**Background**

Small press shops still feed sheet blanks by hand. We build press automation and sell it through dealers, who set it up and service it. They ask for a four-axis cylindrical-coordinate robot (swing, lift, reach, wrist) that takes blanks from a stack and lays them in a press.

**Goals**

- Carry 10 kg at the tool.
- Place the wrist axis anywhere from 1,450 to 2,250 mm from the swing axis, with the tool face 1,200 to 1,450 mm above the floor, as presses and stack tables require.
- Swing 140° and turn the blank 150° to each side.
- Load six blanks a minute with stack and press 90° apart.
- Repeat within ±0.5 mm.
- Hold blanks by vacuum, and for one minute after a power failure at 1 l/min of leakage.
- Cost at most €9,000 to build, for a dealer's price near €18,000.

**Constraints**

- 200 robots a year.
- At 2,250 mm, the last 700 mm before the wrist axis enters the open die: at most 200 mm from tool face to top.
- On the side away from the tool, nothing on the arm may pass more than 950 mm beyond the swing axis.
- Floor space 1,500 × 1,100 mm, height 2,650 mm, mass 600 kg.
- It stands loose on the floor, and no foot may lift.
- Supply: 220 V single-phase, 50 Hz, 4 kW.
- Tool interface: ISO 9409-1-125-6-M10.
- One two-channel stop circuit with the press, stop category 1 to IEC 60204-1.
- Oil mist and scale dust, 5 to 40 °C.
- A flat of 160 × 130 mm on each side of the column for the dealer's sign.
- Dealers' fitters must reach every motor with hand tools.

# The design

**What a loose base allows**

For a pair of feet, the worst case is the arm out to one side with 10 kg. The feet stand 340 mm from the centre line, so a 500 kg robot unloads its far pair at 500 × 9.81 × 0.34 = 1,670 N m. I estimate 990 N m from weight at full reach and 340 from centrifugal force. The controller therefore holds the total, ramps included, under 1,500 N m.

It also limits the tool to 3.65 m/s round the axis: 160°/s drawn in to 1,305 mm, and 83°/s at 2,505 mm. Anchoring would allow more, but the brief rules it out. Feet 300 mm across move the final tipping line out to 490 mm, and the whole still covers only 1,305 × 980 mm.

**A thin arm in the die, a deep one outside**

A single ram would hang 1,585 mm beyond its front guide at 2,250 mm. In a telescope, the forearm hangs 922 mm beyond its own. With the same section, the single ram would sag about five times as far as the forearm, since sag grows with the cube of length. So the deep middle stage stays outside the die and a 100 × 61 mm forearm goes in.

A ball screw drives the middle stage, and a 50 mm steel-cord belt round its two end rollers moves the forearm twice as far. The tip reaches 1.6 m/s while the 20 mm lead screw turns at 2,400 rpm. A single ram on that screw would need 4,800 from a 3,000 rpm motor.

With stage and loaded forearm at roughly 30 kg each, the ramp needs 30 × 3 + 2 × 30 × 6 = 450 N. The 750 W motor gives 675 N rated and 2,000 N peak. At full reach the 10 kg alone hangs 1,050 mm beyond the front forearm blocks: 103 N m. With the pairs 245 mm apart, that puts 420 N on the rear pair and 520 N on the front pair.

**Keeping the wrist flat**

A motor above the wrist would stand 119 + 110 = 229 mm over the tool face, too high for the die. It sits at the forearm's rear instead, and a belt drives a 50:1 strain wave reducer at the tip. The tip is 172 mm high. The reducer limits the output to 25 N m rated and 56 N m peak, at 360°/s. Within ±180° a free loop of hose, fitted with the cups, can follow the disc, so no rotary feed-through is needed.

**A column the arm can pass through**

An arm beside a single mast would twist it. I use a portal of two uprights, 436 mm apart inside, with the arm running through the middle. Its tail sweeps 820 mm behind the axis.

Four size 30 blocks, 295 mm apart in height, carry the carriage. At 1,500 N m each sees 1,500 / 0.295 / 2 = 2.5 kN. The 25 × 318 mm aluminium uprights stand with their long side in the direction of the tilt, where they need to be stiff.

The lift screw stands to one side, with its motor in line above; the height limit has room for that, which saves a belt. The 1 kW motor on a 10 mm lead gives 3.2 × 2π / 0.01 × 0.9 = 1,800 N, enough to hold 184 kg. Carriage, arm and blank are estimated at 110 to 140 kg. A ball screw runs back under load, so this motor has a brake.

**Turning the column with cables through its middle**

A motor on the swing axis would block the cables. A 3:1 spur stage moves it 120 mm aside and leaves a hollow 36.75:1 cycloidal reducer free. Together they give 7.2 × 110 × 0.8 = 630 N m, against a 600 N m ramp. Above 109°/s the motor runs past its rated 2,000 rpm, and the ramp draws on its peak torque. The reducer's own bearings carry the column; they are rated at 2,450 N m of tilt, against the 1,500 limit.

The cables hang in a 1.2 m loop below, which takes 160° at 133° a metre; they are rated for 180. Beyond the column's foot, those for reach, wrist and tool plug into chain cables, so a worn set can be changed alone; the lift motor's run straight up the column. The hose passes the same way.

**Stopping before the ends**

The lift needs 500² / (2 × 8,000) = 16 mm to stop and has 18 after its limit switch. Braking so hard on the way down, or starting upward, at full reach turns 990 N m into 990 × (1 + 8 / 9.81) = 1,800, and feet lift. So the controller keeps both to 2.5 m/s² there, with swing and reach at rest: 1,240 N m. It also holds lowering to 200 mm/s at any reach, so that this gentler stop takes 200² / (2 × 2,500) = 8 mm. The reach would need 107 mm from full speed, so switches 75 mm ahead of its limits slow it to 450 mm/s. From the limit switch it then stops in 34 of the 38 mm left. On the swing, a soft steel pin in a groove meets urethane plugs. It bends if struck at full speed, and is then replaced.

**Plate, profile and folded sheet for 200 a year**

The cost aim rules out moulds and large castings.

- Most covers are 1.2 mm steel, laser-cut and folded; many are welded at the corners.
- Column and fixed arm are routed or milled from aluminium plate, with threads cut in jigs.
- The cabinet uses sawn 40 × 80 profile on a welded steel base.
- Middle stage and forearm have their own extrusions, about 260 and 270 m a year; their rail seats are milled afterwards to place both rails.
- Only the feet are cast: 800 a year, in sand.
- Both ball screws share one bracket, bearing cap and tail block.

Ground shims under guide blocks and nut seats take up the spread of plate and profile, so fewer faces need close tolerances. Motors, drives, reducers, guides, screws, chains and bellows are bought.

**Keeping oil out and blanks held**

Bellows close the column front and the slot in which the tail rises. Filtered fans cool the cabinet. The valve joins cups and a 5 l reservoir when unpowered. From −80 to −40 kPa the reservoir takes in 5 × 40 / 101 = 2 l, which is two minutes at the stated leakage.

**Building and servicing it**

The base and cabinet come first, then the top plate with the complete swing drive. The portal is dowelled on the bench, its rails are measured, and the lift shims are ground. The finished arm is lowered onto the rails from above. The lift screw follows, with tail block and nut seat tightened last.

For service, the doors lift out to reach the swing motor, and the cap comes off the lift motor. The brake leaves with that motor, so a steel prop must carry the arm first, between deck and arm plate beside the under-box. That prop isn't in the model yet: it has to be drawn for the 140 kg above and supplied with each robot. The reach motor takes longest: the lower mask and the lower rear bellows must be freed before the under-box can drop, and four of its ten screws sit inside the column covers. Its hatch alone reaches the coupling and grease nipple. For the wrist motor, the arm is run out, the shoulder cover comes off, the chains beside the hood are loosened, and then the hood lifts off.

**Check against the brief**

- Payload 10 kg: the drives and guides are sized for it; to be tested.
- Radius: met, 1,305 to 2,505 mm. Tool height: met, 1,160 to 1,510 mm.
- Swing: met, ±160°. Wrist: met, ±180°.
- Six a minute: to be tested. Two swings of 1.05 s, four reach moves of 0.86 s, two 100 mm lifts of 0.40 s and two lowerings of 0.58 s make 7.5 s, which leaves 2.5 s for vacuum and press.
- ±0.5 mm: to be tested, and the weakest point. One arc minute of play in the swing is 0.65 mm at 2,250 mm, so the controller approaches each position from one side.
- Die space: met, 172 mm high over 806 mm.
- Behind the axis: met, 820 mm. Floor space: met, 1,305 × 980 mm. Height: met, 2,388 mm.
- Mass: the budget is 450 kg and the pieces add up to about 500; both are under 600, to be weighed.
- No foot lifts: missed in the worst case. With the arm on a diagonal, one foot is unloaded at 500 × 9.81 / √(1/0.34² + 1/0.50²) = 1,380 N m. Weight and centrifugal force stay just below that, but the ramps may go up to 1,500: stopping the reach at full reach, with the arm raised to 1.6 m, takes 990 + (30 × 3 + 30 × 6) × 1.6 = 1,420. The limit must come down, and be set from the weighed robot. A gentler reach ramp far out, a lower slow speed, switches further ahead and the longer cycle have to be worked out with it; the model doesn't have them yet.
- Vacuum: two minutes by calculation; to be tested.
- 220 V, 4 kW: to be tested. Motors, pump and controls add up to 4.05 kW if all run at their ratings together, before losses. The controller staggers the ramps so that the drives draw at most 4 − 0.4 = 3.6 kW.
- Tool interface: met. Six M10 threads and the pin hole lie on the 125 mm circle, round an open recess 80 mm wide and 8 mm deep. On a disc 10 mm thick its own screw heads would stand 6 mm proud, and a tool would need a ring-shaped spigot. The disc is therefore 20 mm thick in its middle, and the heads lie 1 mm below the recess. The hub above is only 9 mm thick in return, so the tip stays 172 mm high.
- Stop: two channels; the drives brake, and power to them is cut after 1.5 s. To be tested.
- Oil, dust and temperature: to be tested. The pump's inlet fan would draw in scale dust, so it has a filter mat like the cabinet's fans. If the mat takes a third of the 100 m³/h, the air warms by 14 K instead of 9, so the pump must be tried at 40 °C. Each door needs a 6 mm gap above it to lift out; a rubber lip on the door covers the gap from outside and lifts out with it.
- Dealer's sign: met, a flat of about 186 × 148 mm on each side.
- Motor access: each is reached by removing covers, but the lift motor may be taken off only once its prop exists; to be tried with hand tools, the reach motor first.
- Cost: not costed. The parts list must be priced, with assembly, against the €9,000 before release. Folded covers, sawn profile, shims and shared screw parts serve it.

design.py (build123d, millimetres) builds the pieces and their assembly, and ends with product, the parts list, where each made piece names the folder of its shop programs. Its other words: bodies: what moves as one, the first standing still; joins: how the copies of a body hold; joints: a tree, each at 0 in the pose drawn; stops: copies that meet at the end of a range; couples: gears, screws, belts and cables; cables: drawn only; order: each copy with the way it comes from, and how far; show: about six seconds of the product at work; slings: cloth or cord fast to two bodies; yearly: how many are made in a year; spec: the ratings, loads, sizes and flows of such a product; drives: what moves each axis; tools: tool points with their payload; unit: two parts of one bought reducer or screw; tolerances: datums, sizes and fits that matter, by piece. Part 1 of 7:

FILE: design.py
"""Four-axis cylindrical press loading robot, 10 kg: swing, lift, telescopic reach and wrist.

The origin lies on the floor under the swing axis; the arm points to -x.
"""
import functools
import math
from dataclasses import dataclass

from build123d import *


# ---------------------------------------------------------------- sizes

SHEET, BEND_R, BEND_RELIEF, SEAM = 1.2, 1.5, 1.5, 0.15  # all covers
BRACKET_T, CLINCH_D = 4, 5.4
FIT, GRIP, LEAD_IN = 0.04, 0.02, 0.5  # play of a pilot and interference of a pressed seat, on the diameter; chamfer at its mouth
PITCH = {3: 0.5, 4: 0.7, 5: 0.8, 6: 1, 8: 1.25, 10: 1.5, 12: 1.75, 24: 3}
CLEARANCE = {3: 3.4, 4: 4.5, 5: 5.5, 6: 6.6, 8: 9, 10: 11, 12: 13.5}
HEAD_D = {3: 5.5, 4: 7, 5: 8.5, 6: 10, 8: 13, 10: 16, 12: 18}
COUNTERBORE = {4: 7.5, 5: 9.5, 6: 11, 8: 14.5, 10: 17.5, 12: 19.5}
BUTTON_D = {3: 5.7, 4: 7.6, 5: 9.5, 6: 10.5, 8: 14}
KEY_AF = {3: 2.5, 4: 3, 5: 4, 6: 5, 8: 6, 10: 8, 12: 10}
DOWEL_D, DOWEL_L, DOWEL_DEPTH = 8, 20, 13
SEAT_DEPTH, SEAT_PLAY, SHIM_L, SHIM_T = 1, 1, 56, 1  # milled seats of the size 20 rails, and the shims under their blocks
LIFT_SHIM_L, SEAT_SHIM, DOG_SHIM_W = 70, (54, 48), 13  # shims under the lift blocks and under the seats of both ball nuts

# Working ranges of the axes from the pose as drawn; the tip goes twice as far as the middle stage
SWING_RANGE, LIFT_RANGE, REACH_RANGE, WRIST_RANGE = (-160, 160), (-50, 300), (-135, 465), (-180, 180)
LIFT_OVERRUN, REACH_OVERRUN = 20, 40  # from the end of a range to its buffer; the lift stops from full speed in 16, and the reach from its slow speed in 34
LIFT_TRAVEL, REACH_TRAVEL = ((low - overrun, high + overrun) for (low, high), overrun in ((LIFT_RANGE, LIFT_OVERRUN), (REACH_RANGE, REACH_OVERRUN)))

# Limits that the maker locks in the controller, because the feet stand loose: with the arm to the side, 1670 N m of tilt would unload the far pair
SWING_SPEED, LIFT_SPEED, REACH_SPEED, WRIST_SPEED = 160, 500, 800, 360  # degrees or mm a second
TOOL_SPEED = 3650  # mm a second round the swing axis: the swing has its full speed with the arm drawn in, and 83 degrees a second at full reach
SWING_RAMP, LIFT_RAMP, REACH_RAMP = 600, 8000, 3000  # N m and mm/s2, in every stop too; at full reach the lift starts upward and brakes downward at 2500 at most, with swing and reach at rest, and it never lowers faster than 200 mm/s
TILT_LIMIT = 1500  # N m, for weight (990 at full reach), centrifugal force (340 there) and the ramps of all axes that move together

# Feet and base
FOOT_D, FOOT_PAD_T, FOOT_DISC_Z, FOOT_STAR_Z, FOOT_TOP_Z = 300, 3, 38, 62, 84
FOOT_STAR_D, FOOT_LOBE_R, FOOT_LOBE_W, FOOT_BOSS_D = 172, 130, 56, 98
FOOT_WALL, FOOT_HUB_D, DRAFT = 6, 48, 2  # hollow underside
FOOT_XS, FOOT_Y, FOOT_TURNS = (-510, 495), 340, (14, 32, 40, 32)
STUD_D, STUD_IN_FOOT, STUD_COLLAR_D, STUD_COLLAR_H, STUD_TOP_Z, NUT_H = 24, 40, 36, 28, 245, 21.5
STUD_RELIEF_D, STUD_RELIEF_W, STUD_TOMMY_D = 19.5, 6, 10
# Spigot, stud and base rib bear 350 N m, so that an overload of up to 2400 N m is carried by the rims of the near feet
FOOT_BORE, FOOT_HOLE, STUD_PLAY, STUD_GROOVE_D, STUD_GROOVE_W = 25, 44, 0.2, 21, 7  # the stud swivels on its collar
KEEPER_Z, KEEPER_L, KEEPER_THREAD_R, KEEPER_WAY_D = 74, 12, 24, 8  # a set screw in the stud's groove keeps the foot on
CAB_X0, CAB_X1, CAB_Y, CORNER_R, SHELF_X = -570, 370, 400, 40, 545
CAB_MID, BASE_MID = (CAB_X0 + CAB_X1) / 2, (CAB_X0 + SHELF_X) / 2
BASE_Z0, BASE_Z, BASE_T = 140, 190, 5
RIM_H = BASE_Z - BASE_T - BASE_Z0
BASE_BOSS_D, BASE_BEAM, BASE_BEAM_WALL, BASE_BEAM_XS = 50, 40, 2, (-270, 150)
BASE_RIB_L = 2 * FOOT_Y - BASE_BOSS_D  # from boss to boss
FLOOR_BRACKET_YS = (-350, -300, 300, 350)  # M12 holes across the beams, for floor brackets where a site wants them

# Cabinet frame: slot 8 profiles on a 40 grid
CELL, SLOT_W, SLOT_LIP, SLOT_ROOM, SLOT_DEPTH, PORT_D = 40, 8.2, 4, 20, 12, 6.8
OPENING_H = 480
OPENING_Z0, OPENING_Z1, FRAME_Z = BASE_Z + 2 * CELL, BASE_Z + 2 * CELL + OPENING_H, BASE_Z + 4 * CELL + OPENING_H
SIDE_RAIL_L, END_RAIL_L, POST_L = CAB_X1 - CAB_X0 - 4 * CELL, 2 * CAB_Y - 4 * CELL, FRAME_Z - BASE_Z
SIDE_NUT_DX, END_NUT_Y = 300, 250
TOP_T, DECK_T = 20, 2
TOP_Z = FRAME_Z + TOP_T
CROSS_RAIL_XS, CROSS_RAIL_L, CROSS_NUT_YS = (-180, 225), 2 * (CAB_Y - CELL - 1), (-300, -110, 110, 300)  # stiffen the top plate on both sides of the pedestal
PANEL_FLANGE, PANEL_GAP, PANEL_SCREW_Y, DOOR_TOP_GAP = 32, 1, 90, 6
PANEL_BLOCK_Y, PANEL_BLOCK_H, CONNECTOR_L, CONNECTOR_SCREW = 275, 14, 26, 16
AIR_SLOT_Y, AIR_SLOT, AIR_SLOT_ZS = 240, (110, 6), range(236, 460, 12)  # the cooling air leaves behind the drives
FAN, FAN_T, FAN_HOLES, FAN_ZS, GUARD, GUARD_T = 120, 38, 105, (412, 608), 126, 10
RECESS_Y, RECESS_W, RECESS_H, RECESS_DEPTH = 211, 132, 125, 24
SOCKET_PLATE_T, SOCKET_D, SOCKET_FACE_D = 2, 22, 32
SOCKETS = ((-36, 40), (0, 40), (36, 40), (-22, 84), (22, 84))
LATCH_DX, LATCH_Z, LATCH_W, LATCH_H, LATCH_SPINDLE_Z = 230, 673, 32, 94, 703
CAM_T, CAM_IN, CAM_SET, CAM_SQUARE, CAM_WASHER_T = 6, 11, 13, 8, 1.2  # a locked door lifts 1, and its pins stand 4.8 in the sill
DOOR_PIN_D, DOOR_PIN_L, DOOR_PIN_DX, DOOR_SEAL_T = 8, 6, 260, 3  # the seal is squeezed by a third
DOOR_LIP_T, DOOR_LIP_LAP = 2, 10  # a rubber lip covers the gap above the door; only the part on the door is bared of its backing and stuck, so it lies loose outside the top rail, and lifts out with the door
DOOR_STOP_DX, DOOR_STOP_L, DOOR_FLANGE = 120, 10, 14  # the door's top edge shuts against two stop screws
PUMP_COVER_X, PUMP_COVER_Y, PUMP_COVER_H, PUMP_EAVES_H, PUMP_RIDGE_X = 537, 260, 300, 210, 425
VENT_X, VENT_Z, VENT_D = 460, 278, 108
PUMP_X, PUMP_FEET, PUMP_COVER_SCREW_XS, GROMMET_HOLE, GROMMET_YS, GROMMET_Z = 455, (100, 150), (405, 515), 16, (-225, -190, 190), 420
TANK_X, TANK_Y, TANK_D, TANK_L, TANK_AXIS_H, TANK_WALL, TANK_FEET, TANK_FOOT_T = -60, 230, 160, 300, 90, 2.5, (220, 190), 3  # vacuum reservoir
TANK_END_R, TANK_BOSS_D, TANK_BOSS_L, PIPE_D, PIPE_PITCH, PIPE_ENGAGED, NON_RETURN_L, HOSE_D, TOOL_HOSE_D = 30, 24, 12, 13.2, 1.337, 9, 35, 8, 6  # its ports are G1/4

# Electrics on the backplate: x and z of each unit's middle, its width, height and depth
BACKPLATE_X, BACKPLATE_Y, BACKPLATE_L, BACKPLATE_T, BACKPLATE_FLANGE = -100, -160, 720, 2, 30
BACKPLATE_WAY, WAY_R, BACKPLATE_HEAD_XS, BAFFLE_GAP = (-70, 715, 220, 40), 12, (-300, 150), 4
DRIVE_Z, DIN_Z, DIN_X, DIN_L = 570, 330, -230, 400
UNITS = {
    "Swing drive": (60, DRIVE_Z, 80, 170, 175), "Lift drive": (-35, DRIVE_Z, 65, 170, 170),
    "Reach drive": (-120, DRIVE_Z, 55, 170, 160), "Wrist drive": (-195, DRIVE_Z, 45, 170, 150),
    "Motion controller": (-350, DRIVE_Z, 150, 130, 50), "Braking resistor": (150, DRIVE_Z, 40, 165, 22), "Swing resistor": (225, DRIVE_Z + 20, 60, 265, 30),
    "Mains filter": (25, DIN_Z, 55, 100, 45), "Vacuum valve": (-246, DRIVE_Z, 40, 90, 45),
}
DIN_UNITS = {
    "Breaker": (-402, 36, 85, 72), "Control breaker": (-373, 18, 85, 72), "Contactor": (-340, 45, 80, 88),
    "Safety relay": (-235, 45, 100, 112), "Power supply": (-175, 64, 125, 114), "Terminal block": (-85, 84, 60, 48),
}
FILTER_Z, FILTER_D, FILTER_L, FILTER_HOLDER, FILTER_HOLES = 665, 24, 54, (50, 16, 3), 38  # the vacuum filter stands in the hose above the valve
FILTER_X, FILTER_OUT = UNITS["Vacuum valve"][0], 0.7 * UNITS["Vacuum valve"][4]
EARTH_X, EARTH_Z, EARTH_STUD_L, WELD_STUD_L, WELD_STUD_Z = -30, 262, 15, 10, 340
WELD_FLANGE_D, WELD_FLANGE_T, LUG_THICK = 13, 2, 1
CONTACTOR_PITCH, TERMINAL_H, STANDOFF_D = 52, 10, 4.2
BOARD_TERMINALS = {"supply": (-40, -36), "inputs": (15, -36), "brake": (-48, 36), "enable": (-31, 36), "valve": (-13, 36), "press": (26, 36)}
BOARD_X, BOARD_Z, BOARD_L, BOARD_W, BOARD_T, BOARD_HOLES, STANDOFF_H = 160, 330, 130, 90, 1.6, (120, 80), 10

# Servo motors: flange, flange thickness, length, pilot, bolt circle, screw, shaft, shaft length
SERVOS = {
    "Swing": (130, 12, 180, 110, 145, 8, 22, 55), "Lift": (80, 8, 190, 70, 90, 6, 19, 35),
    "Reach": (80, 8, 135, 70, 90, 6, 19, 35), "Wrist": (60, 7, 110, 50, 70, 5, 14, 30),
}
SERVO_PILOT_H, PLUG_D, PLUG_L = 3, 16, 16

# Swing: hollow cycloidal reducer of size 100C behind one spur stage
PEDESTAL_D, PEDESTAL_Z, PEDESTAL_SPIGOT_D, PEDESTAL_PLAY, PEDESTAL_ROOM_D, PEDESTAL_PCD = 315, 912, 260, 0.12, 254, 285
CASE_D, CASE_PILOT_D, CASE_PCD, CASE_Z, CASE_FLANGE_T, CASE_RATIO = 250, 199, 233, 865, 25, 36.75
OUTPUT_D, OUTPUT_PCD, OUTPUT_BORE, PILOT_H = 170, 142, 72, 3
SLEEVE_D, SLEEVE_BORE, SLEEVE_PCD = 90, 66, 78
MODULE, PINION_TEETH, WHEEL_TEETH, BACKLASH = 2, 30, 90, 0.08
SWING_MOTOR_X = MODULE * (PINION_TEETH + WHEEL_TEETH) / 2
WHEEL_ROOM_D, PINION_ROOM_D = MODULE * (WHEEL_TEETH + 7), MODULE * (PINION_TEETH + 8)
WHEEL_Z, WHEEL_W, PINION_Z, PINION_HUB_D, PINION_HUB_H, PINION_W = 792, 20, 776, 44, 14, 24
KEY_W, KEY_TOP = 8, 14
GEARCASE_Z, GEARCASE_FLOOR, PINION_ROOM_Z = 758, 23, 818
GEARCASE_OUTLINE = ((-118, -118), (40, -118), (200, -84), (200, 84), (40, 118), (-118, 118))
GEARCASE_BOLTS = ((-100, 102), (-100, -102), (165, 77), (165, -77))
REGISTER_D, REGISTER_H, REGISTER_PLAY, RIM_GAP = 210, 6, 0.06, 0.2  # the pedestal centres the gear case, and so sets the gears' centre distance
O_RING_CORD, O_RING_GROOVE_W, O_RING_SQUEEZED, CASE_RING_D, MOTOR_RING_D = 3.5, 4.8, 2.7, 216, 115
PORT_THREAD, PORT_DEPTH, PORT_ENGAGED, NIPPLE_AT, VENT_AT, DRAIN_X = 10, 26, 8, (-16, 791), (16, 812), -65  # the case is filled with semi-fluid gear grease through the nipple, up to the side plug
TUBE_D, TUBE_BORE, TUBE_SEAT_D, CLAMP_EAR_Y, CLAMP_EAR_T = 60, 52, 58, 48, 5
STAND_X, STAND_Y, STAND_Z, STAND_W, STAND_H, STAND_BOLT_DX = -120, -100, 640, 116, 50, 40
LOOP_Z = 230  # the cables hang from the stand in a free loop and rise to the column: 1.2 m take the twist, 130 degrees a metre
# The stop pin is soft, and stands free in a relief above its seat. The buffers take a slow overrun; struck with the swing's whole 400 J, the pin bends
# by 30 degrees at 760 N m and 28 kN, stops the column within 11 degrees, and is then renewed
STOP_PIN_D, STOP_PIN_L, STOP_PIN_GRIP, STOP_RELIEF_W, STOP_RELIEF_L, STOP_RELIEF_H = 22, 83, 0.04, 23, 54, 24
STOP_GROOVE_W, STOP_GROOVE_H, STOP_ANGLE = 24, 20, 173  # the pin meets a buffer 4 degrees past each end of the range
SWING_LIMIT_ANGLE, SWING_LIMIT_L = 15, 100  # a switch on each side of the pin senses the land between the groove's ends, 3 degrees past the range, and cuts the drive

# Column
FOOT_PLATE_Z0, COLUMN_Z, HEAD_Z, HEAD_T = 915, 965, 2015, 20
COLUMN_X, PORTAL_Y, UPRIGHT_T, NECK_Y = 159, 218, 25, 282
UPRIGHT_Y, UPRIGHT_MID = PORTAL_Y + UPRIGHT_T, PORTAL_Y + UPRIGHT_T / 2
UPRIGHT_BOLT_XS, UPRIGHT_DOWEL_X = (-130, -65, 0, 65, 130), 97
UPRIGHT_WINDOWS, DRIVER_WAY_D = ((50, 1180, 120, 320), (47, 1645, 114, 350)), 14
HEAD_PLAY_X, HEAD_PLAY_Y, HEAD_CORNER_R, HEAD_CHAMFER = 0.5, 1, 16, 1  # the welded cap goes down over the head plate
RIB_W, RIB_H, RIB_L, RIB_BOLT_DZS = 20, 30, 1000, (-440, -280, -120, 120, 280, 440)
LIFT_RAIL_X, LIFT_RAIL_Z, LIFT_RAIL_L, LIFT_BLOCK_ZS = -70, 1070, 840, (1210, 1505)
RAIL_PIN_ZS, RAIL_PIN_OUT = (1130, 1490, 1850), 5  # the master rail lies against three pins
# Profile rails: width, height, hole pitch, screw, counterbore depth; blocks: width, length, top above the rail's foot, holes across and along
RAIL_20, BLOCK_20 = (20, 17.5, 60, 5, 8.5), (44, 77.5, 30, 32, 36)
RAIL_30, BLOCK_30 = (28, 26, 80, 8, 12), (90, 98, 42, 72, 52)
RAIL_END, BLOCK_FLANGE_T = 20, 16
SHELL_Y, SHELL_FOOT_Y, SHELL_KNEE_Z, SHELL_EAVES_Z, SHELL_TOP_Z = 300, 277, 1230, 1997, 2013
SHELL_SCREW_Y, SHELL_SCREW_ZS = UPRIGHT_MID, (983, 1303, 1623, 1943)
EAR_Z, EAR_W, EAR_H, EAR_RUN, EAR_RISE = 1838, 314, 276, 63, 42
CAP_X, CAP_Y, CAP_TOP_X, CAP_TOP_Y, CAP_ZS = 205, 338, 157, 239, (2068, 2142, 2315, 2388)
NECK_SCREW_Z, NECK_SCREW_YS = 2026, (-189, 0, 189)
REAR_Y, REAR_PROFILE = 275, ((398, COLUMN_Z), (520, 1941), (404, SHELL_TOP_Z))
REAR_SLOT_ZS, REAR_TAB = (1000, 1905), 24  # a finger's room past both ends of the travel
BELLOWS_X, BELLOWS_DEPTH, BELLOWS_Y, BELLOWS_EAR_X, BELLOWS_EAR_Y, BELLOWS_SCREW_Y = -154, 24, 215, -118, 110, 195
REAR_BELLOWS_X, REAR_BELLOWS_Y, REAR_EAR_XS, REAR_EAR_Y = 366, 155, (354, 430), 40
GUIDE_X, GUIDE_Y, FIN_X, FIN_Y = 360, 157, 392, 154  # the rear bellows and the fins of the under box run between two guides, which close the slot's sides

# Ball screw units of lift and reach; local z runs from the bearing bracket's face toward the motor
SCREW_D, SCREW_HEIGHT, LIFT_LEAD, REACH_LEAD = 25, 45, 10, 20
BEARING_204, BEARING_001, SHOULDER_001 = (20, 47, 14), (12, 28, 8), 22
BRACKET_W, BRACKET_L, BRACKET_WINDOW, BRACKET_BOLTS = 90, 120, (56, 36, 108), (37, (42, 88))
CAP_D, CAP_T, CAP_PCD, CAP_GAP = 76, 8, 62, 0.6  # the cap bears on the outer rings, which stand out of the bracket by 0.3 at the least
BUFFER_D, BUFFER_T = 40, 15
LOCK_NUT_D, LOCK_NUT_T, COUPLING_D, COUPLING_Z, COUPLING_L, SCREW_TIP_D, SCREW_TIP_Z = 32, 12, 44, 56, 50, 16, 80
NUT_SPACER_D, NUT_SPACER_L = 27, 10  # brings the lock nut out into the bracket's window
LOCK_NUT_Z = 2 * BEARING_204[2] + NUT_SPACER_L
COUPLING_HUB, COUPLING_SCREW_X, SLIT = 19, 15, 1.5
NUT_D, NUT_L, NUT_FLANGE_D, NUT_FLANGE_T, NUT_FLATS, NUT_HOLES, SEAT_T = 40, 60, 62, 12, 48, 36, 50
TAIL_T, TAIL_SHOULDER, TAIL_FLOAT, TAIL_NOSE_R, TAIL_BOLT = 25, 8, 2, 30, 34  # the tail bearing slides in its block as the screw warms
LIFT_SCREW_X, LIFT_BRACKET_Z, REACH_BRACKET_X = 106, 1883, -348
SEAT_TOE_X, SEAT_BOLT_XS, SEAT_ARM_T = 4, (18, 44), 34
LIFT_NUT, REACH_NUT = CAP_T + BUFFER_T + LIFT_TRAVEL[1], CAP_T + BUFFER_T + REACH_TRAVEL[1]
LIFT_SPAN = LIFT_NUT - LIFT_TRAVEL[0] + NUT_L + NUT_FLANGE_T + BUFFER_T
REACH_SPAN = REACH_NUT - REACH_TRAVEL[0] + NUT_L + NUT_FLANGE_T + BUFFER_T

# Carriage and fixed arm
ARM_X0, ARM_X1, ARM_Y, ARM_TAIL_Y, ARM_Z0, ARM_T = -713, 610, 150, 135, 1222, 15
ARM_Z = ARM_Z0 + ARM_T
ARM_NOSE_HOLE_YS, BLIND_D, BLIND_DEPTH = (52, 74, 96, 118), 5, 6  # spare holes in the nose of the arm plate and in the ends of the end bars
WALL_X1, WALL_T, WALL_TOP_Z = 30, 30, 1365
WALL_BOLT_XS, WALL_WINDOWS = (-700, -620, -480, -340, -240, -100, 10), ((-478, 250), (-195, 84))
DOG_W, DOG_SLOT, REACH_BLOCK_XS = 80, (-325, 425, 86), (-665, -310)
ARM_WINDOWS = ((-545, 0, 150, 110), (540, 0, 100, 110))
CHEEK_X0, CHEEK_X1, CHEEK_Z0, CHEEK_Z1, CHEEK_T = -144, 60, 1120, 1560, 25
CHEEK_BOLT_XS, CHEEK_BOLT_ZS, CHEEK_DOWEL_Z, SEAT_GROOVE = (-120, -55, 10), (1278, 1345), 1311, 5
CHEEK_WINDOWS = ((10, 1420, 56, 90), (15, 1195, 50, 100))
CHEEK_MID = ARM_Y + CHEEK_T / 2
WING_T, WING_Z0, WING_Z1, WING_TOE_Y, WING_TOE_Z, WING_SCREW_ZS = 10, 1156, 1398, 105, 1193, (1175, 1310, 1380)
MASK_T, MASK_Z0, MASK_Z1 = 2, 1088, 1565
SHOULDER_Z0, SHOULDER_Z, SHOULDER_X0, SHOULDER_TOP_X, SHOULDER_KNEE_Z, SHOULDER_SCREW_ZS = 1351, 1563, -468, -396, 1443, (1448, 1523)
FAIRING_Y, FAIRING_ZS, FAIRING_NOSE_X, FAIRING_X1 = 193, (1240, 1285, 1325, 1349, 1368), -780, -156
FAIRING_LOW_XS, FAIRING_HIGH_XS, FAIRING_SCREW_Z = (-683, -559, -435, -311, -187), (-679, -514, -349, -184), 1359
BOX_X0, BOX_KNEE_X, BOX_Y, BOX_Z0, BOX_NOSE_Z, BOX_FLANGE = -646, -500, 65, 1107, 1132, 22
BOX_SCREW_XS = (-620, -330, -60, 240, 540)
BOX_WAY = (20, 1133, 60, 26)  # for the cables
HATCH_X, HATCH_L, HATCH_W, HATCH_LAP, HATCH_BOLT_Y = -340, 260, 80, 18, 50  # reaches the coupling, the front switches and, at full reach, the nut's grease nipple
TAIL_PROFILE, TAIL_SCREW_XS = ((400, 1552), (632, 1552), (808, 1468), (685, ARM_Z0 - 4)), (470, 530, 590)

# Middle stage
MID_X0, MID_L, MID_Y, MID_WALL, MID_Z0, MID_FLOOR_Z, MID_WALL_Z, MID_LIP = -1035, 1290, 90, 10, 1255, 1286, 1369, 13
MID_X1 = MID_X0 + MID_L
MID_RAIL_Z, MID_RAIL_X, MID_RAIL_L, FORE_BLOCK_XS = 1285, -1020, 1255, (-990, -745)
MID_GROOVE_Y, MID_GROOVE_Z, MID_PORT_Y, MID_PORT_ZS = 42, 1260, 33.5, (1267, 1279)
END_BAR_T, END_BAR_H, END_BAR_Y, ROLLER_OUT, ROLLER_Z, ROLLER_D, ROLLER_RIM_D, ROLLER_Y = 12, 40, 94, 45, 1273, 46, 50, 70
LUG_Y, LUG_T, LUG_H, LUG_SCREW_DZ = 74, 14, 46, 13
AXLE_END, SPACER_L, TAKE_UP = LUG_Y + LUG_T + 0.2, 3.5, 4  # the rear axle can be set so far each way
BELT_W, BELT_T, BELT_SAG = 50, 3, 0.5
ANCHOR_L, ANCHOR_W, ANCHOR_H, ANCHOR_PORT_Y, CLAMP_T, CLAMP_HOLES = 40, 80, 25, 14, 6, (24, 64)
END_CLAMP_L, END_CLAMP_HOLES, CLAMP_GRIP = 60, (36, 64), 18.5  # each end of the belt has a clamp of 12 teeth
FORE_STOP_D, FORE_STOP_H, FORE_STOP_STUD, FORE_STOP_L = 16, 11, 8, 12
HOOD_X0, HOOD_KNEE_X, HOOD_Y, HOOD_TOP_Y, HOOD_Z, HOOD_CHAMFER, HOOD_DROP = -1042, -808, 88, 74, 1538, 18, 37
HOOD_SCREW_XS = tuple(range(-1005, 250, 205))
TRAY_X, TRAY_L, TRAY_Y, TRAY_LIP_Z, TRAY_T = -5, 450, 140, 1400, 2

# Cable chains: width, height
ARM_CHAIN, HOOD_CHAIN, LIFT_CHAIN, CHAIN_WALL, CHAIN_TAB, CHAIN_LINK = (36, 25), (30, 20), (50, 25), 1.5, 30, 30
ARM_CHAIN_Y, ARM_CHAIN_R, ARM_CHAIN_LOOP_X, ARM_CHAIN_FIXED_X, ARM_CHAIN_MOVING_X = 117, 56, -327, -120, 185
HOOD_CHAIN_Y, HOOD_CHAIN_R, HOOD_CHAIN_LOOP_X, HOOD_CHAIN_FIXED_X, HOOD_CHAIN_MOVING_X = -47, 55, -480, 220, -215
LIFT_CHAIN_Y, LIFT_CHAIN_R, LIFT_CHAIN_LOOP_Z, LIFT_CHAIN_END_Z = -170, 60, 1320, 1520
PLUG_BLOCK_Y, PLUG_BLOCK_Z, PLUG_BLOCK, PLUG_PITCH, PLUG_OUT = -224, 1120, (40, 84, 36), (20, 21), 25  # the torsion cables end here, and the chain cables begin

# Forearm and wrist
FORE_X0, FORE_X1, FORE_Y, FORE_Z0, FORE_DECK_Z, FORE_Z1 = -1505, -150, 50, 1301, 1344, 1362
FORE_RAIL_Z, FORE_RAIL_X, FORE_RAIL_L = 1326, -1380, 1180
FORE_COVER_Z0, FORE_COVER_Z, FORE_COVER_X0, FORE_COVER_X1, FORE_SKIRT_X, FORE_SKIRT_Z = 1348, 1382, -1424, -245, -1335, 1338
FORE_COVER_SCREW_XS, FORE_COVER_SCREW_Z = tuple(range(-1285, -300, 180)), 1355
OUTLET_X, OUTLET_Z, OUTLET_L, OUTLET_W = -1362, 1357, 50, 20
TIP_X0, TIP_X1, TIP_Y, TIP_Z0, TIP_TAPER_X = -1634, -1425, 60, 1317, -1490
WRIST_X, WRIST_PLATE_Z0, WRIST_PLATE_Z1, WRIST_PLATE_X1 = -1575, 1285, 1329, -1430
HOUSING_D, HOUSING_Z0, HOUSING_ROOF, HOUSING_NECK_D, HOUSING_NECK_Z, HOUSING_BOLT = 112, 1241, 10, 40, 1340, 36
WAVE_D, WAVE_L, WAVE_PCD, WAVE_OUT_D, WAVE_RATIO = 93, 34, 82, 60, 50
WAVE_SHAFT_D, WAVE_SHAFT_Z, SHAFT_FLAT = 10, 1256, 1
# The inner rings of the wrist's bearings sit tight (m5, with C3 clearance) against shoulders of the shaft; the outer rings slide (H7), with end play between the housing's shoulders
BEARING_902, WRIST_BEARING_ZS, JOURNAL_GRIP, WRIST_END_PLAY, WRIST_SHOULDER_D, WRIST_COLLAR_D, WRIST_RELIEF_D = (15, 28, 7), (1288, 1332), 0.01, 0.3, 25, 18, 14.6
HUB_D, HUB_Z0, HUB_Z1, HUB_PCD = 95, 1230, 1239, 45
DISC_D, DISC_T, DISC_RIM_T, DISC_BOSS_D, DISC_PILOT_D = 225, 20, 10, 142, 28  # thick only in the middle, for the tool's threads and the sunk screws
TOOL_PCD, TOOL_PIN_D, TOOL_SLOT_R, TOOL_SLOT_L = 125, 10, 88, 32  # bolt circle and pin hole of ISO 9409-1-125-6-M10
TOOL_PILOT_D, TOOL_PILOT_DEPTH, DISC_SUNK = 80, 8, 15  # its centring recess, and how deep the disc's own screws bear, with their heads below the recess
PULLEY_TEETH, PULLEY_D, PULLEY_W, PULLEY_HUB, WRIST_BELT_W, WRIST_BELT_T, WRIST_BELT_Z = 24, 37, 17, 13, 15, 2, 1363
WRIST_MOTOR_X, BRIDGE_X0, BRIDGE_X1, BRIDGE_Z, BRIDGE_T = -200, -242, -158, 1396, 8
BRIDGE_BOLTS, BRIDGE_SET = (60, 90), 3  # the bridge slides so far each way to tension the belt
DETECTOR_X0, DETECTOR_X1, DETECTOR_W, DETECTOR_Z0, DETECTOR_H = -1610, -1435, 34, 1282, 34

# Limit switches: they sense the cheek and the reach flag from just outside the working range up to the buffer
LIMIT_D, LIMIT_L, LIMIT_GAP, LIMIT_PAST, LIMIT_NUT_T = 12, 75, 2, 2, 4
LIFT_LIMIT_X, REACH_LIMIT_Y, FLAG_L, FLAG_W, FLAG_T, FLAG_Z = -122, -53, 116, 20, 10, 1243
SLOW_WAY, SLOW_SPEED = 75, 450  # a second switch stands so far ahead of each limit switch of the reach; while the flag covers it, the drive brakes to this speed toward that end and keeps to it
SEAT_Z, DOG_X = LIFT_BRACKET_Z - LIFT_NUT - NUT_L, REACH_BRACKET_X + REACH_NUT + NUT_L - SEAT_T / 2
LIFT_LIMIT_ZS = (CHEEK_Z0 + LIFT_RANGE[0] - LIMIT_PAST, CHEEK_Z1 + LIFT_RANGE[1] + LIMIT_PAST)
REACH_LIMIT_XS = (DOG_X - FLAG_L / 2 - REACH_RANGE[1] - LIMIT_PAST, DOG_X + FLAG_L / 2 - REACH_RANGE[0] + LIMIT_PAST)
SLOW_XS = (REACH_LIMIT_XS[0] + SLOW_WAY, REACH_LIMIT_XS[1] - SLOW_WAY)

X, Y, Z = Vector(1, 0, 0), Vector(0, 1, 0), Vector(0, 0, 1)
SIDES = (-1, 1)
LOW = (Align.CENTER, Align.CENTER, Align.MIN)


# ---------------------------------------------------------------- layout


def frame(origin, z, x=None):
    return Plane(origin=origin, x_dir=x, z_dir=z).location


def ring(pcd, count, start=0, centre=(0, 0)):
    turns = [math.radians(start + 360 * k / count) for k in range(count)]
    return [(centre[0] + pcd / 2 * math.cos(a), centre[1] + pcd / 2 * math.sin(a)) for a in turns]


def corners(a, b):
    return [(i * a / 2, j * b / 2) for i in SIDES for j in SIDES]


def seats(way, points):
    """Screw seats at points, the heads toward way."""
    return [frame(p, way) for p in points]


def both_sides(y, points):
    """Seats on the two faces +-y, heads outward, at (x, z) points."""
    return [frame((x, s * y, z), s * Y) for s in SIDES for x, z in points]


def seats_on(places, way, points):
    """The same seats on every copy of a piece, given in the piece's own coordinates."""
    return [at * seat for at in places for seat in seats(way, points)]


@dataclass
class Screws:
    """A set of like screws: they pass grip mm of the pieces in through, and take hold in into."""

    d: int
    length: int
    grip: float
    seats: list
    through: tuple
    into: str
    sunk: float = 0  # depth of the counterbore in the first piece
    deep: float = 0  # depth of the tapped hole, where it runs right through
    kind: str = "ISO4762"
    clinched: tuple = ()  # the sheets that carry its clinch nuts


def buttons(*sizes, **more):
    return Screws(*sizes, kind="ISO7380", **more)


def rail_screws(rail, length, size, screw_length, into, deep):
    _, height, pitch, d, sunk = size
    points = [(x, 0, height - sunk) for x in range(RAIL_END, length, pitch)]
    return Screws(d, screw_length, height - sunk, seats_on(AT[rail], Z, points), (rail,), into, sunk, deep)


def motor_screws(axis, length, into, deep=0):
    _, flange, _, _, pcd, d, _, _ = SERVOS[axis]
    return Screws(d, length, flange, seats_on(AT[f"{axis} motor"], -Z, [(x, y, -flange) for x, y in ring(pcd, 4, 45)]), (f"{axis} motor",), into, deep=deep)


def screw_unit(axis, at, nut, span):
    """Places of one ball screw unit: what stands, what turns, and the nut."""
    width = BEARING_204[2]
    fixed, tail = [at, at * Pos(0, 0, width)], [at * Pos(0, 0, -span - TAIL_SHOULDER - width)]
    motor = [at * frame((0, 0, BRACKET_L), -Z, -X if axis == "Reach" else Y)]
    stands = {f"{axis} bracket": [at], f"{axis} bearing cap": [at * Pos(0, 0, -CAP_T)], f"{axis} tail block": [at * Pos(0, 0, -span - TAIL_T)],
              f"{axis} buffer": [at * Pos(0, 0, -CAP_T - BUFFER_T), at * Pos(0, 0, -span)], f"{axis} motor": motor,
              f"{axis} thrust bearing outer": fixed, f"{axis} tail bearing outer": tail}
    turns = {f"{axis} ball screw": [at], f"{axis} nut spacer": [at * Pos(0, 0, 2 * width)], f"{axis} lock nut": [at * Pos(0, 0, LOCK_NUT_Z)], f"{axis} coupling": [at * Pos(0, 0, COUPLING_Z)],
             f"{axis} motor rotor": motor, f"{axis} thrust bearing inner": fixed, f"{axis} tail bearing inner": tail}
    return stands, turns, {f"{axis} ball nut": [at * Pos(0, 0, -nut - NUT_L)]}


LIFT_UNIT = frame((LIFT_SCREW_X, PORTAL_Y - SCREW_HEIGHT, LIFT_BRACKET_Z), Z, X)
REACH_UNIT = frame((REACH_BRACKET_X, 0, ARM_Z0 - SCREW_HEIGHT), -X, -Y)
LIFT_STANDS, LIFT_TURNS, LIFT_RIDES = screw_unit("Lift", LIFT_UNIT, LIFT_NUT, LIFT_SPAN)
REACH_STANDS, REACH_TURNS, REACH_RIDES = screw_unit("Reach", REACH_UNIT, REACH_NUT, REACH_SPAN)

LANES, LANE_DS = ring(34, 10) + ring(12, 4, 45), (8, 6, 6, 5, 6, 7, 6, 8, 4, 4, 4, 4, 4, 4)  # the cables in the swing tube
FEET = [(x, s * FOOT_Y) for x in FOOT_XS for s in SIDES]
FOOT_PLACES = [Pos(x, y, 0) * Rot(0, 0, -a) for (x, y), a in zip(FEET, FOOT_TURNS)]
POSTS = [Pos(CAB_MID + i * SIDE_RAIL_L / 2, j * END_RAIL_L / 2, BASE_Z) * Rot(0, 0, a) for i, j, a in ((-1, -1, 180), (1, -1, 270), (1, 1, 0), (-1, 1, 90))]
POST_PORTS = ((1.5 * CELL, CELL / 2), (CELL / 2, 1.5 * CELL))
RAIL_ZS = (BASE_Z + CELL, FRAME_Z - CELL)
SIDE_RAILS = [frame((CAB_MID, s * (CAB_Y - CELL / 2), z), -s * X, s * Y) for z in RAIL_ZS for s in SIDES]
END_RAILS = [frame((CAB_MID + s * (SIDE_RAIL_L / 2 + 1.5 * CELL), 0, z), s * Y, s * X) for z in RAIL_ZS for s in SIDES]
FRAME_BOLTS = [(CAB_MID + dx, s * (CAB_Y - CELL / 2), X) for s in SIDES for dx in (-SIDE_NUT_DX, 0, SIDE_NUT_DX)]
FRAME_BOLTS += [(x, s * END_NUT_Y, Y) for x in (CAB_X0 + CELL / 2, CAB_X1 - CELL / 2) for s in SIDES]
PANEL_BOLTS = [(x, s * y) for x, y in ((CAB_X0 + CELL / 2, PANEL_SCREW_Y), (CAB_X1 - CELL / 2, PANEL_BLOCK_Y)) for s in SIDES]
CROSS_BOLTS = [(x, y) for x in CROSS_RAIL_XS for y in CROSS_NUT_YS]
DOOR_STOPS = [(CAB_MID + x, y, OPENING_Z1) for x, y in corners(2 * DOOR_STOP_DX, 2 * CAB_Y - CELL)]
SILLS = ((OPENING_Z0, Z), (OPENING_Z1, -Z))
DOORS = [Pos(CAB_MID, s * CAB_Y, OPENING_Z0) * Rot(0, 0, 90 + 90 * s) for s in SIDES]
LATCHES = [door * frame((s * LATCH_DX, 0, LATCH_Z - OPENING_Z0), -Y, X) for door in DOORS for s in SIDES]
RECESSES = [Pos(CAB_X0 + SHEET, s * RECESS_Y, OPENING_Z0) for s in SIDES]
SOCKET_PLATES = [at * frame((RECESS_DEPTH - SHEET, 0, 0), -X, -Y) for at in RECESSES]
ROLLERS = [Pos(MID_X0, 0, ROLLER_Z) * Rot(0, 0, 180), Pos(MID_X1, 0, ROLLER_Z)]
AXLES = [at * frame((ROLLER_OUT, 0, 0), Y, X) for at in ROLLERS]
ROLLER_BEARINGS = [at * Pos(0, 0, z) for at in AXLES for z in (-ROLLER_Y, ROLLER_Y - BEARING_001[2])]
FIXED_ANCHOR = frame((ARM_X0 - ANCHOR_L / 2, 0, ROLLER_Z - ROLLER_D / 2 - BELT_T - 2 * BELT_SAG), -Z, -X)
MOVING_ANCHOR = frame((FORE_X1 + ANCHOR_L / 2, 0, ROLLER_Z + ROLLER_D / 2 + BELT_T), Z, X)
ANCHOR_PORT_Z = ANCHOR_H - ARM_T / 2 - 2 * BELT_SAG
END_CLAMP_XS = [ANCHOR_L / 2 - (k + 0.5) * END_CLAMP_L for k in range(2)]
END_CLAMP_BOLTS = sorted(((middle + x, y, CLAMP_GRIP) for middle in END_CLAMP_XS for x, y in corners(*END_CLAMP_HOLES)), reverse=True)
WAVE_Z = WRIST_PLATE_Z0 - HOUSING_ROOF
WRIST_BEARINGS = [Pos(WRIST_X, 0, z) for z in WRIST_BEARING_ZS]
SWING_MOTOR, WRIST_MOTOR = [Pos(SWING_MOTOR_X, 0, GEARCASE_Z) * Rot(0, 0, 90)], [frame((WRIST_MOTOR_X, 0, BRIDGE_Z), -Z, -X)]
ARM_CHAIN_Z, HOOD_CHAIN_Z = MID_WALL_Z + TRAY_T + ARM_CHAIN[1] / 2, BRIDGE_Z + HOOD_CHAIN[1] / 2
ARM_SHELF_Z, HOOD_SHELF_Z = MID_WALL_Z + TRAY_T + 2 * ARM_CHAIN_R, BRIDGE_Z + 2 * HOOD_CHAIN_R
LIFT_CHAIN_X = CHEEK_X1 + LIFT_CHAIN[1] / 2
LIFT_SHELF_X = CHEEK_X1 + 2 * LIFT_CHAIN_R + LIFT_CHAIN[1]
PLUG_BLOCK_X, BRACKET_FACE_X = LIFT_SHELF_X + BRACKET_T + PLUG_BLOCK[0] / 2, LIFT_SHELF_X + BRACKET_T
PLUG_PLACES = [(i * PLUG_PITCH[0] / 2, (j - 1.5) * PLUG_PITCH[1]) for i in SIDES for j in range(4)]
SHELF_W, TAB_HOLES = 40, (8, 22)
WRIST_PULLEY, MOTOR_PULLEY = Pos(WRIST_X, 0, WRIST_BELT_Z), frame((WRIST_MOTOR_X, 0, WRIST_BELT_Z), -Z, -X)
PULLEY_SCREW_Z, PULLEY_HUB_D = -PULLEY_W / 2 - 1.5 - 5, 26


def on_backplate(x, z, out=0):
    return frame((x, BACKPLATE_Y - out, z), -Y, X)


def connectors(rails, along, length):
    """In the corners of an opening, at both ends of its sill and its lintel."""
    return [frame(at.position + along * s * length / 2 + way * CELL, way, -s * along) for at, way in zip(rails, (Z, Z, -Z, -Z)) for s in SIDES]


LIFT_LIMITS = [frame((LIFT_LIMIT_X, -ARM_Y - CHEEK_T - LIMIT_GAP, z), -Y) for z in LIFT_LIMIT_ZS]
REACH_LIMITS, SLOW_LIMITS = ([frame((x, REACH_LIMIT_Y, FLAG_Z - LIMIT_GAP), -Z) for x in xs] for xs in (REACH_LIMIT_XS, SLOW_XS))
STOP_PIN_AT, *SWING_LIMIT_ATS = (ring(PEDESTAL_PCD, 1, 180 + k * SWING_LIMIT_ANGLE)[0] for k in (0, -1, 1))
SWING_LIMITS = [frame((x, y, FOOT_PLATE_Z0 - LIMIT_GAP), -Z) for x, y in SWING_LIMIT_ATS]
GREASE_PORTS = [*(frame((x, GEARCASE_OUTLINE[-1][1], z), Y) for x, z in (NIPPLE_AT, VENT_AT)), frame((DRAIN_X, 0, GEARCASE_Z), -Z)]
TANK_PORTS = [frame((s * (TANK_L / 2 + TANK_BOSS_L), 0, TANK_AXIS_H), s * X) for s in SIDES]
REACH_BLOCKS = [frame((x, s * (MID_Y - SEAT_DEPTH), MID_RAIL_Z), s * Y, X) for s in SIDES for x in REACH_BLOCK_XS]
FORE_BLOCKS = [frame((x, s * (FORE_Y - SEAT_DEPTH), FORE_RAIL_Z), s * Y, X) for s in SIDES for x in FORE_BLOCK_XS]
# Both uprights are pinned to the foot plate. The +y one is the master: its head is pinned too, and its rail lies against pins; the other's head and rail follow the carriage
FOOT_DOWELS = corners(2 * UPRIGHT_DOWEL_X, 2 * UPRIGHT_MID)
HEAD_DOWELS = FOOT_DOWELS[1::2]
LIFT_BLOCKS = [frame((LIFT_RAIL_X, s * PORTAL_Y, z), -s * Y, Z) for s in SIDES for z in LIFT_BLOCK_ZS]
RAIL_PINS = [(LIFT_RAIL_X - (RAIL_30[0] + DOWEL_D) / 2, z) for z in RAIL_PIN_ZS]
CHEEK_DOWELS = [(x, CHEEK_DOWEL_Z) for x in CHEEK_BOLT_XS[::2]]
CAMS = [at * Pos(0, LATCH_SPINDLE_Z - LATCH_Z, -CELL / 2 - CAM_T / 2) for at in LATCHES]
WELD_STUDS = [  # earth each painted part of the cabinet
    ("Base plate-1", Pos(-150, -260, BASE_Z)), ("Base plate-1", frame((PUMP_X - 15, -200, BASE_Z), Z, -X)), ("Front panel-1", frame((CAB_X0 + SHEET, -115, WELD_STUD_Z), X, Z)),
    *((f"Door-{k}", door * frame((-300, SHEET, WELD_STUD_Z - OPENING_Z0), Y, Z)) for k, door in enumerate(DOORS, 1)),
    ("Rear panel-1", frame((CAB_X1 - SHEET, -100, WELD_STUD_Z), -X, Z)), ("Pump cover-1", frame((PUMP_COVER_X - SHEET, -200, WELD_STUD_Z - 50), -X, Z)),
]
CONNECTORS = {"Side connector": connectors(SIDE_RAILS, X, SIDE_RAIL_L), "End connector": connectors(END_RAILS, Y, END_RAIL_L)}
CONNECTOR_SEATS = [frame(along * CONNECTOR_SCREW - way * SLOT_LIP, way) for along, way in ((X, Z), (Z, X))]
EARTH_POINTS = [*(at * Pos(0, 0, WELD_FLANGE_T) for _, at in WELD_STUDS), on_backplate(EARTH_X, EARTH_Z)]
BONDS = {  # earth leads on the anodised members: a toothed washer bites through under each lug
    "Frame": ("Top plate", [frame((-290, -250, FRAME_Z), -Z, -X)]),
    "Column": ("Foot plate", [Pos(120, 110, COLUMN_Z), frame((100, -150, COLUMN_Z), Z, -X)]),
    "Stage": ("Middle stage", [frame((150, MID_PORT_Y, MID_FLOOR_Z), Z, -X)]),
}


def bond(name):
    return {f"{name} earth washer": BONDS[name][1], f"{name} earth lug": [at * Pos(0, 0, LUG_THICK) for at in BONDS[name][1]]}


# Where every copy stands, body by body
LINKS = {
    "base": {
        "Foot": FOOT_PLACES,
        "Foot set screw, thread lock": seats_on(FOOT_PLACES, Y, [(0, (STUD_GROOVE_D + STUD_PLAY) / 2 + KEEPER_L, KEEPER_Z)]),
        "Foot pad": [Pos(x, y, 0) for x, y in FEET],
        "Levelling stud": [Pos(x, y, FOOT_TOP_Z) for x, y in FEET],
        "Stud lock nut": [Pos(x, y, BASE_Z0 - NUT_H) for x, y in FEET],
        "Base plate": [Pos(BASE_MID, 0, BASE_Z - BASE_T)],
        "Base rim": [Pos(BASE_MID, 0, BASE_Z0) * Rot(0, 0, a) for a in (0, 180)],
        "Base beam": [Pos(x, 0, BASE_Z - BASE_T - BASE_BEAM / 2) for x in BASE_BEAM_XS],
        "Base boss": [Pos(x, y, BASE_Z0) for x, y in FEET],
        "Base rib": [Pos(x, 0, BASE_Z0) for x in FOOT_XS],
        "Corner post": POSTS,
        "Side rail": SIDE_RAILS,
        "End rail": END_RAILS,
        "Cross rail": [frame((x, 0, RAIL_ZS[1]), Y, X) for x in CROSS_RAIL_XS],
        **CONNECTORS,
        "Connector set screw": [at * seat for places in CONNECTORS.values() for at in places for seat in CONNECTOR_SEATS],
        "Post strip": [at * Pos(x, y, POST_L / 2) * Rot(0, 0, a) for at in POSTS for x, y, a in ((2 * CELL, CELL / 2, 0), (CELL / 2, 2 * CELL, 90))],
        "Side strip": [at * Pos(CELL / 2, s * CELL / 2, 0) for at in SIDE_RAILS for s in SIDES],
        "End strip": [at * Pos(CELL / 2, s * CELL / 2, 0) for at in END_RAILS for s in SIDES],
        "Frame slot nut": [frame((x, y, z), way, along) for z, way in ((BASE_Z, Z), (FRAME_Z, -Z)) for x, y, along in FRAME_BOLTS],
        "Panel slot nut": [frame((x, y, z), -way, Y) for z, way in SILLS for x, y in PANEL_BOLTS],
        "Cross slot nut": [frame((x, y, FRAME_Z), -Z, Y) for x, y in CROSS_BOLTS],
        "Stop slot nut": [frame(p, Z, X) for p in DOOR_STOPS],
        "Door stop": seats(-Z, DOOR_STOPS),
        "Panel block": [frame((x, y, z), way, X) for z, way in SILLS for x, y in PANEL_BOLTS[2:]],
        "Top plate": [Pos(0, 0, FRAME_Z)],
        **bond("Frame"),
        "Deck": [Pos(0, 0, TOP_Z)],
        "Front panel": [Pos(CAB_X0, 0, OPENING_Z0)],
        "Rear panel": [Pos(CAB_X1, 0, OPENING_Z0) * Rot(0, 0, 180)],
        "Socket recess": RECESSES,
        "Socket plate": SOCKET_PLATES,
        "Socket": [at * Pos(x, y, SOCKET_PLATE_T) for at in SOCKET_PLATES for x, y in SOCKETS],
        "Socket nut": [at * frame((x, y, 0), -Z) for at in SOCKET_PLATES for x, y in SOCKETS],
        "Fan": [frame((CAB_X0 + SHEET, 0, z), X, Y) for z in FAN_ZS],
        "Fan guard": [frame((CAB_X0, 0, z), -X, Y) for z in FAN_ZS],
        "Door": DOORS,
        "Door pin": [door * frame((s * DOOR_PIN_DX, CELL / 2, SHEET), -Z) for door in DOORS for s in SIDES],
        "Door seal": [door * frame((s * (SIDE_RAIL_L / 2 - 2 * PANEL_GAP), 8.5, (OPENING_H - DOOR_TOP_GAP) / 2), s * X, Z) for door in DOORS for s in SIDES],
        "Door lip": [door * Pos(0, 0, OPENING_H - DOOR_TOP_GAP) for door in DOORS],
        "Door latch": LATCHES,
        "Latch cam": CAMS,
        "Cam washer": seats_on(CAMS, -Z, [(0, 0, 0)]),
        "Vacuum pump": [Pos(PUMP_X, 0, BASE_Z)],
        "Pump cover": [Pos(PUMP_COVER_X, 0, BASE_Z)],
        "Inlet guard": [frame((VENT_X, -PUMP_COVER_Y, VENT_Z), -Y, X)],  # with a filter mat, where the air goes in
        "Vent guard": [frame((VENT_X, PUMP_COVER_Y, VENT_Z), Y, X)],
        "Pump fan": [frame((VENT_X, s * (PUMP_COVER_Y - SHEET) - FAN_T * (s > 0), VENT_Z), Y, X) for s in SIDES],  # one blows in, the other draws out
        "Vacuum reservoir": [Pos(TANK_X, TANK_Y, BASE_Z)],
        "Non-return valve": [Pos(TANK_X, TANK_Y, BASE_Z) * TANK_PORTS[1]],
        "Rear grommet": [frame((CAB_X1, y, GROMMET_Z), X, Y) for y in GROMMET_YS],
        "Backplate": [Pos(BACKPLATE_X, BACKPLATE_Y, BASE_Z)],
        "Edge grommet": [on_backplate(*BACKPLATE_WAY[:2])],
        "Earth stud": [on_backplate(EARTH_X, EARTH_Z, -BACKPLATE_T)],
        "Earth weld stud": EARTH_POINTS[:-1],
        "Earth lug": EARTH_POINTS,
        "Earth lock washer": [at * Pos(0, 0, 1) for at in EARTH_POINTS],
        "Earth nut": [at * Pos(0, 0, 2) for at in EARTH_POINTS],
        "DIN rail": [on_backplate(DIN_X, DIN_Z)],
        **{name: [on_backplate(x, z)] for name, (x, z, *_) in UNITS.items()},
        **{name: [on_backplate(x + k * CONTACTOR_PITCH, DIN_Z, 7.5) for k in range(1 + (name == "Contactor"))] for name, (x, *_) in DIN_UNITS.items()},
        "Vacuum filter": [on_backplate(FILTER_X, FILTER_Z)],
        "Board standoff": [on_backplate(BOARD_X + x, BOARD_Z + z, -BACKPLATE_T) for x, z in corners(*BOARD_HOLES)],
        "Relay board": [on_backplate(BOARD_X, BOARD_Z, STANDOFF_H - BACKPLATE_T)],
        "Pedestal": [Pos(0, 0, TOP_Z)],
        "Swing reducer case": [Pos(0, 0, CASE_Z)],
        "Swing stop pin": [Pos(*STOP_PIN_AT, TOP_Z)],
        "Swing limit switch": SWING_LIMITS,
        "Swing limit nut": [at * Pos(0, 0, at.position.Z - FRAME_Z) for at in SWING_LIMITS],
        "Gear case": [Pos(0, 0, GEARCASE_Z)],
        "Case O-ring": [Pos(0, 0, FRAME_Z + RIM_GAP - O_RING_SQUEEZED / 2)],
        "Motor O-ring": [Pos(SWING_MOTOR_X, 0, GEARCASE_Z + O_RING_SQUEEZED / 2)],

        "Grease nipple": GREASE_PORTS[:1],
        "Grease plug": GREASE_PORTS[1:],
        "Cable tube": [Pos(0, 0, GEARCASE_Z)],
        "Cable stand": [Pos(STAND_X, STAND_Y, STAND_Z)],
        "Lower cable clamp": [frame((STAND_X, STAND_Y, STAND_Z), Z, Y)],
        "Swing motor": SWING_MOTOR,
    },
    "swing rotor": {
        "Swing motor rotor": SWING_MOTOR,
        "Swing pinion": [Pos(SWING_MOTOR_X, 0, PINION_Z) * Rot(0, 0, 90)],
        "Pinion set screw": [frame((SWING_MOTOR_X, KEY_TOP + 8, PINION_Z + PINION_HUB_H / 2), Y)],
    },
    "swing input": {"Swing reducer input": [Pos(0, 0, CASE_Z)], "Swing wheel": [Pos(0, 0, WHEEL_Z)]},
    "column": {
        "Swing reducer output": [Pos(0, 0, CASE_Z)],
        "Tube seal": [Pos(0, 0, FOOT_PLATE_Z0 - 12)],
        "Foot plate": [Pos(0, 0, FOOT_PLATE_Z0)],
        "Swing buffer": [Rot(0, 0, s * STOP_ANGLE) * frame((*STOP_PIN_AT, FOOT_PLATE_Z0 + STOP_GROOVE_H), -Z) for s in SIDES],
        "Upper cable clamp": [Pos(0, 0, COLUMN_Z)],
        **bond("Column"),
        "Upright": [Pos(0, s * UPRIGHT_MID, COLUMN_Z) for s in SIDES],
        "Column rib": [frame((LIFT_RAIL_X, s * UPRIGHT_Y, (COLUMN_Z + HEAD_Z) / 2), s * Y, Z) for s in SIDES],
        "Head plate": [Pos(0, 0, HEAD_Z)],
        "Upright dowel": [Pos(x, y, z - DOWEL_L / 2) for z, dowels in ((COLUMN_Z, FOOT_DOWELS), (HEAD_Z, HEAD_DOWELS)) for x, y in dowels],
        "Rail pin": [frame((x, PORTAL_Y - RAIL_PIN_OUT, z), Y) for x, z in RAIL_PINS],
        "Lift rail": [frame((LIFT_RAIL_X, s * PORTAL_Y, LIFT_RAIL_Z), -s * Y, Z) for s in SIDES],
        **LIFT_STANDS,
        "Lift limit switch": LIFT_LIMITS,
        "Lift limit nut": [at * Pos(0, 0, UPRIGHT_Y + at.position.Y) for at in LIFT_LIMITS],
        "Lift chain bracket": [Pos(LIFT_SHELF_X, -PORTAL_Y, z) for z in (LIFT_CHAIN_END_Z + CHAIN_TAB / 2, PLUG_BLOCK_Z)],
        "Plug block": [Pos(PLUG_BLOCK_X, PLUG_BLOCK_Y, PLUG_BLOCK_Z)],
        "Lift chain": [frame((LIFT_CHAIN_X + LIFT_CHAIN_R, LIFT_CHAIN_Y, LIFT_CHAIN_LOOP_Z), Y, Z)],
        "Lower bellows": [Pos(BELLOWS_X, 0, COLUMN_Z)],
        "Side shell": [Pos(0, s * SHELL_Y, COLUMN_Z) * Rot(0, 0, 90 + 90 * s) for s in SIDES],
        "Shell ear": [frame((0, s * SHELL_Y, EAR_Z), s * Y, X) for s in SIDES],
        "Cap face": [Pos(0, 0, SHELL_TOP_Z) * Rot(0, 0, a) for a in (0, 180)],
        "Cap side": [Pos(0, 0, SHELL_TOP_Z) * Rot(0, 0, a) for a in (0, 180)],
        "Cap crown": [Pos(0, 0, SHELL_TOP_Z)],
        "Rear housing back": [Pos(0, 0, COLUMN_Z)],
        "Rear housing side": [Pos(0, s * (REAR_Y - SHEET / 2), COLUMN_Z) for s in SIDES],
        "Rear guide": [Pos(0, s * (GUIDE_Y + SHEET / 2), COLUMN_Z) for s in SIDES],
    },
    "lift screw": LIFT_TURNS,
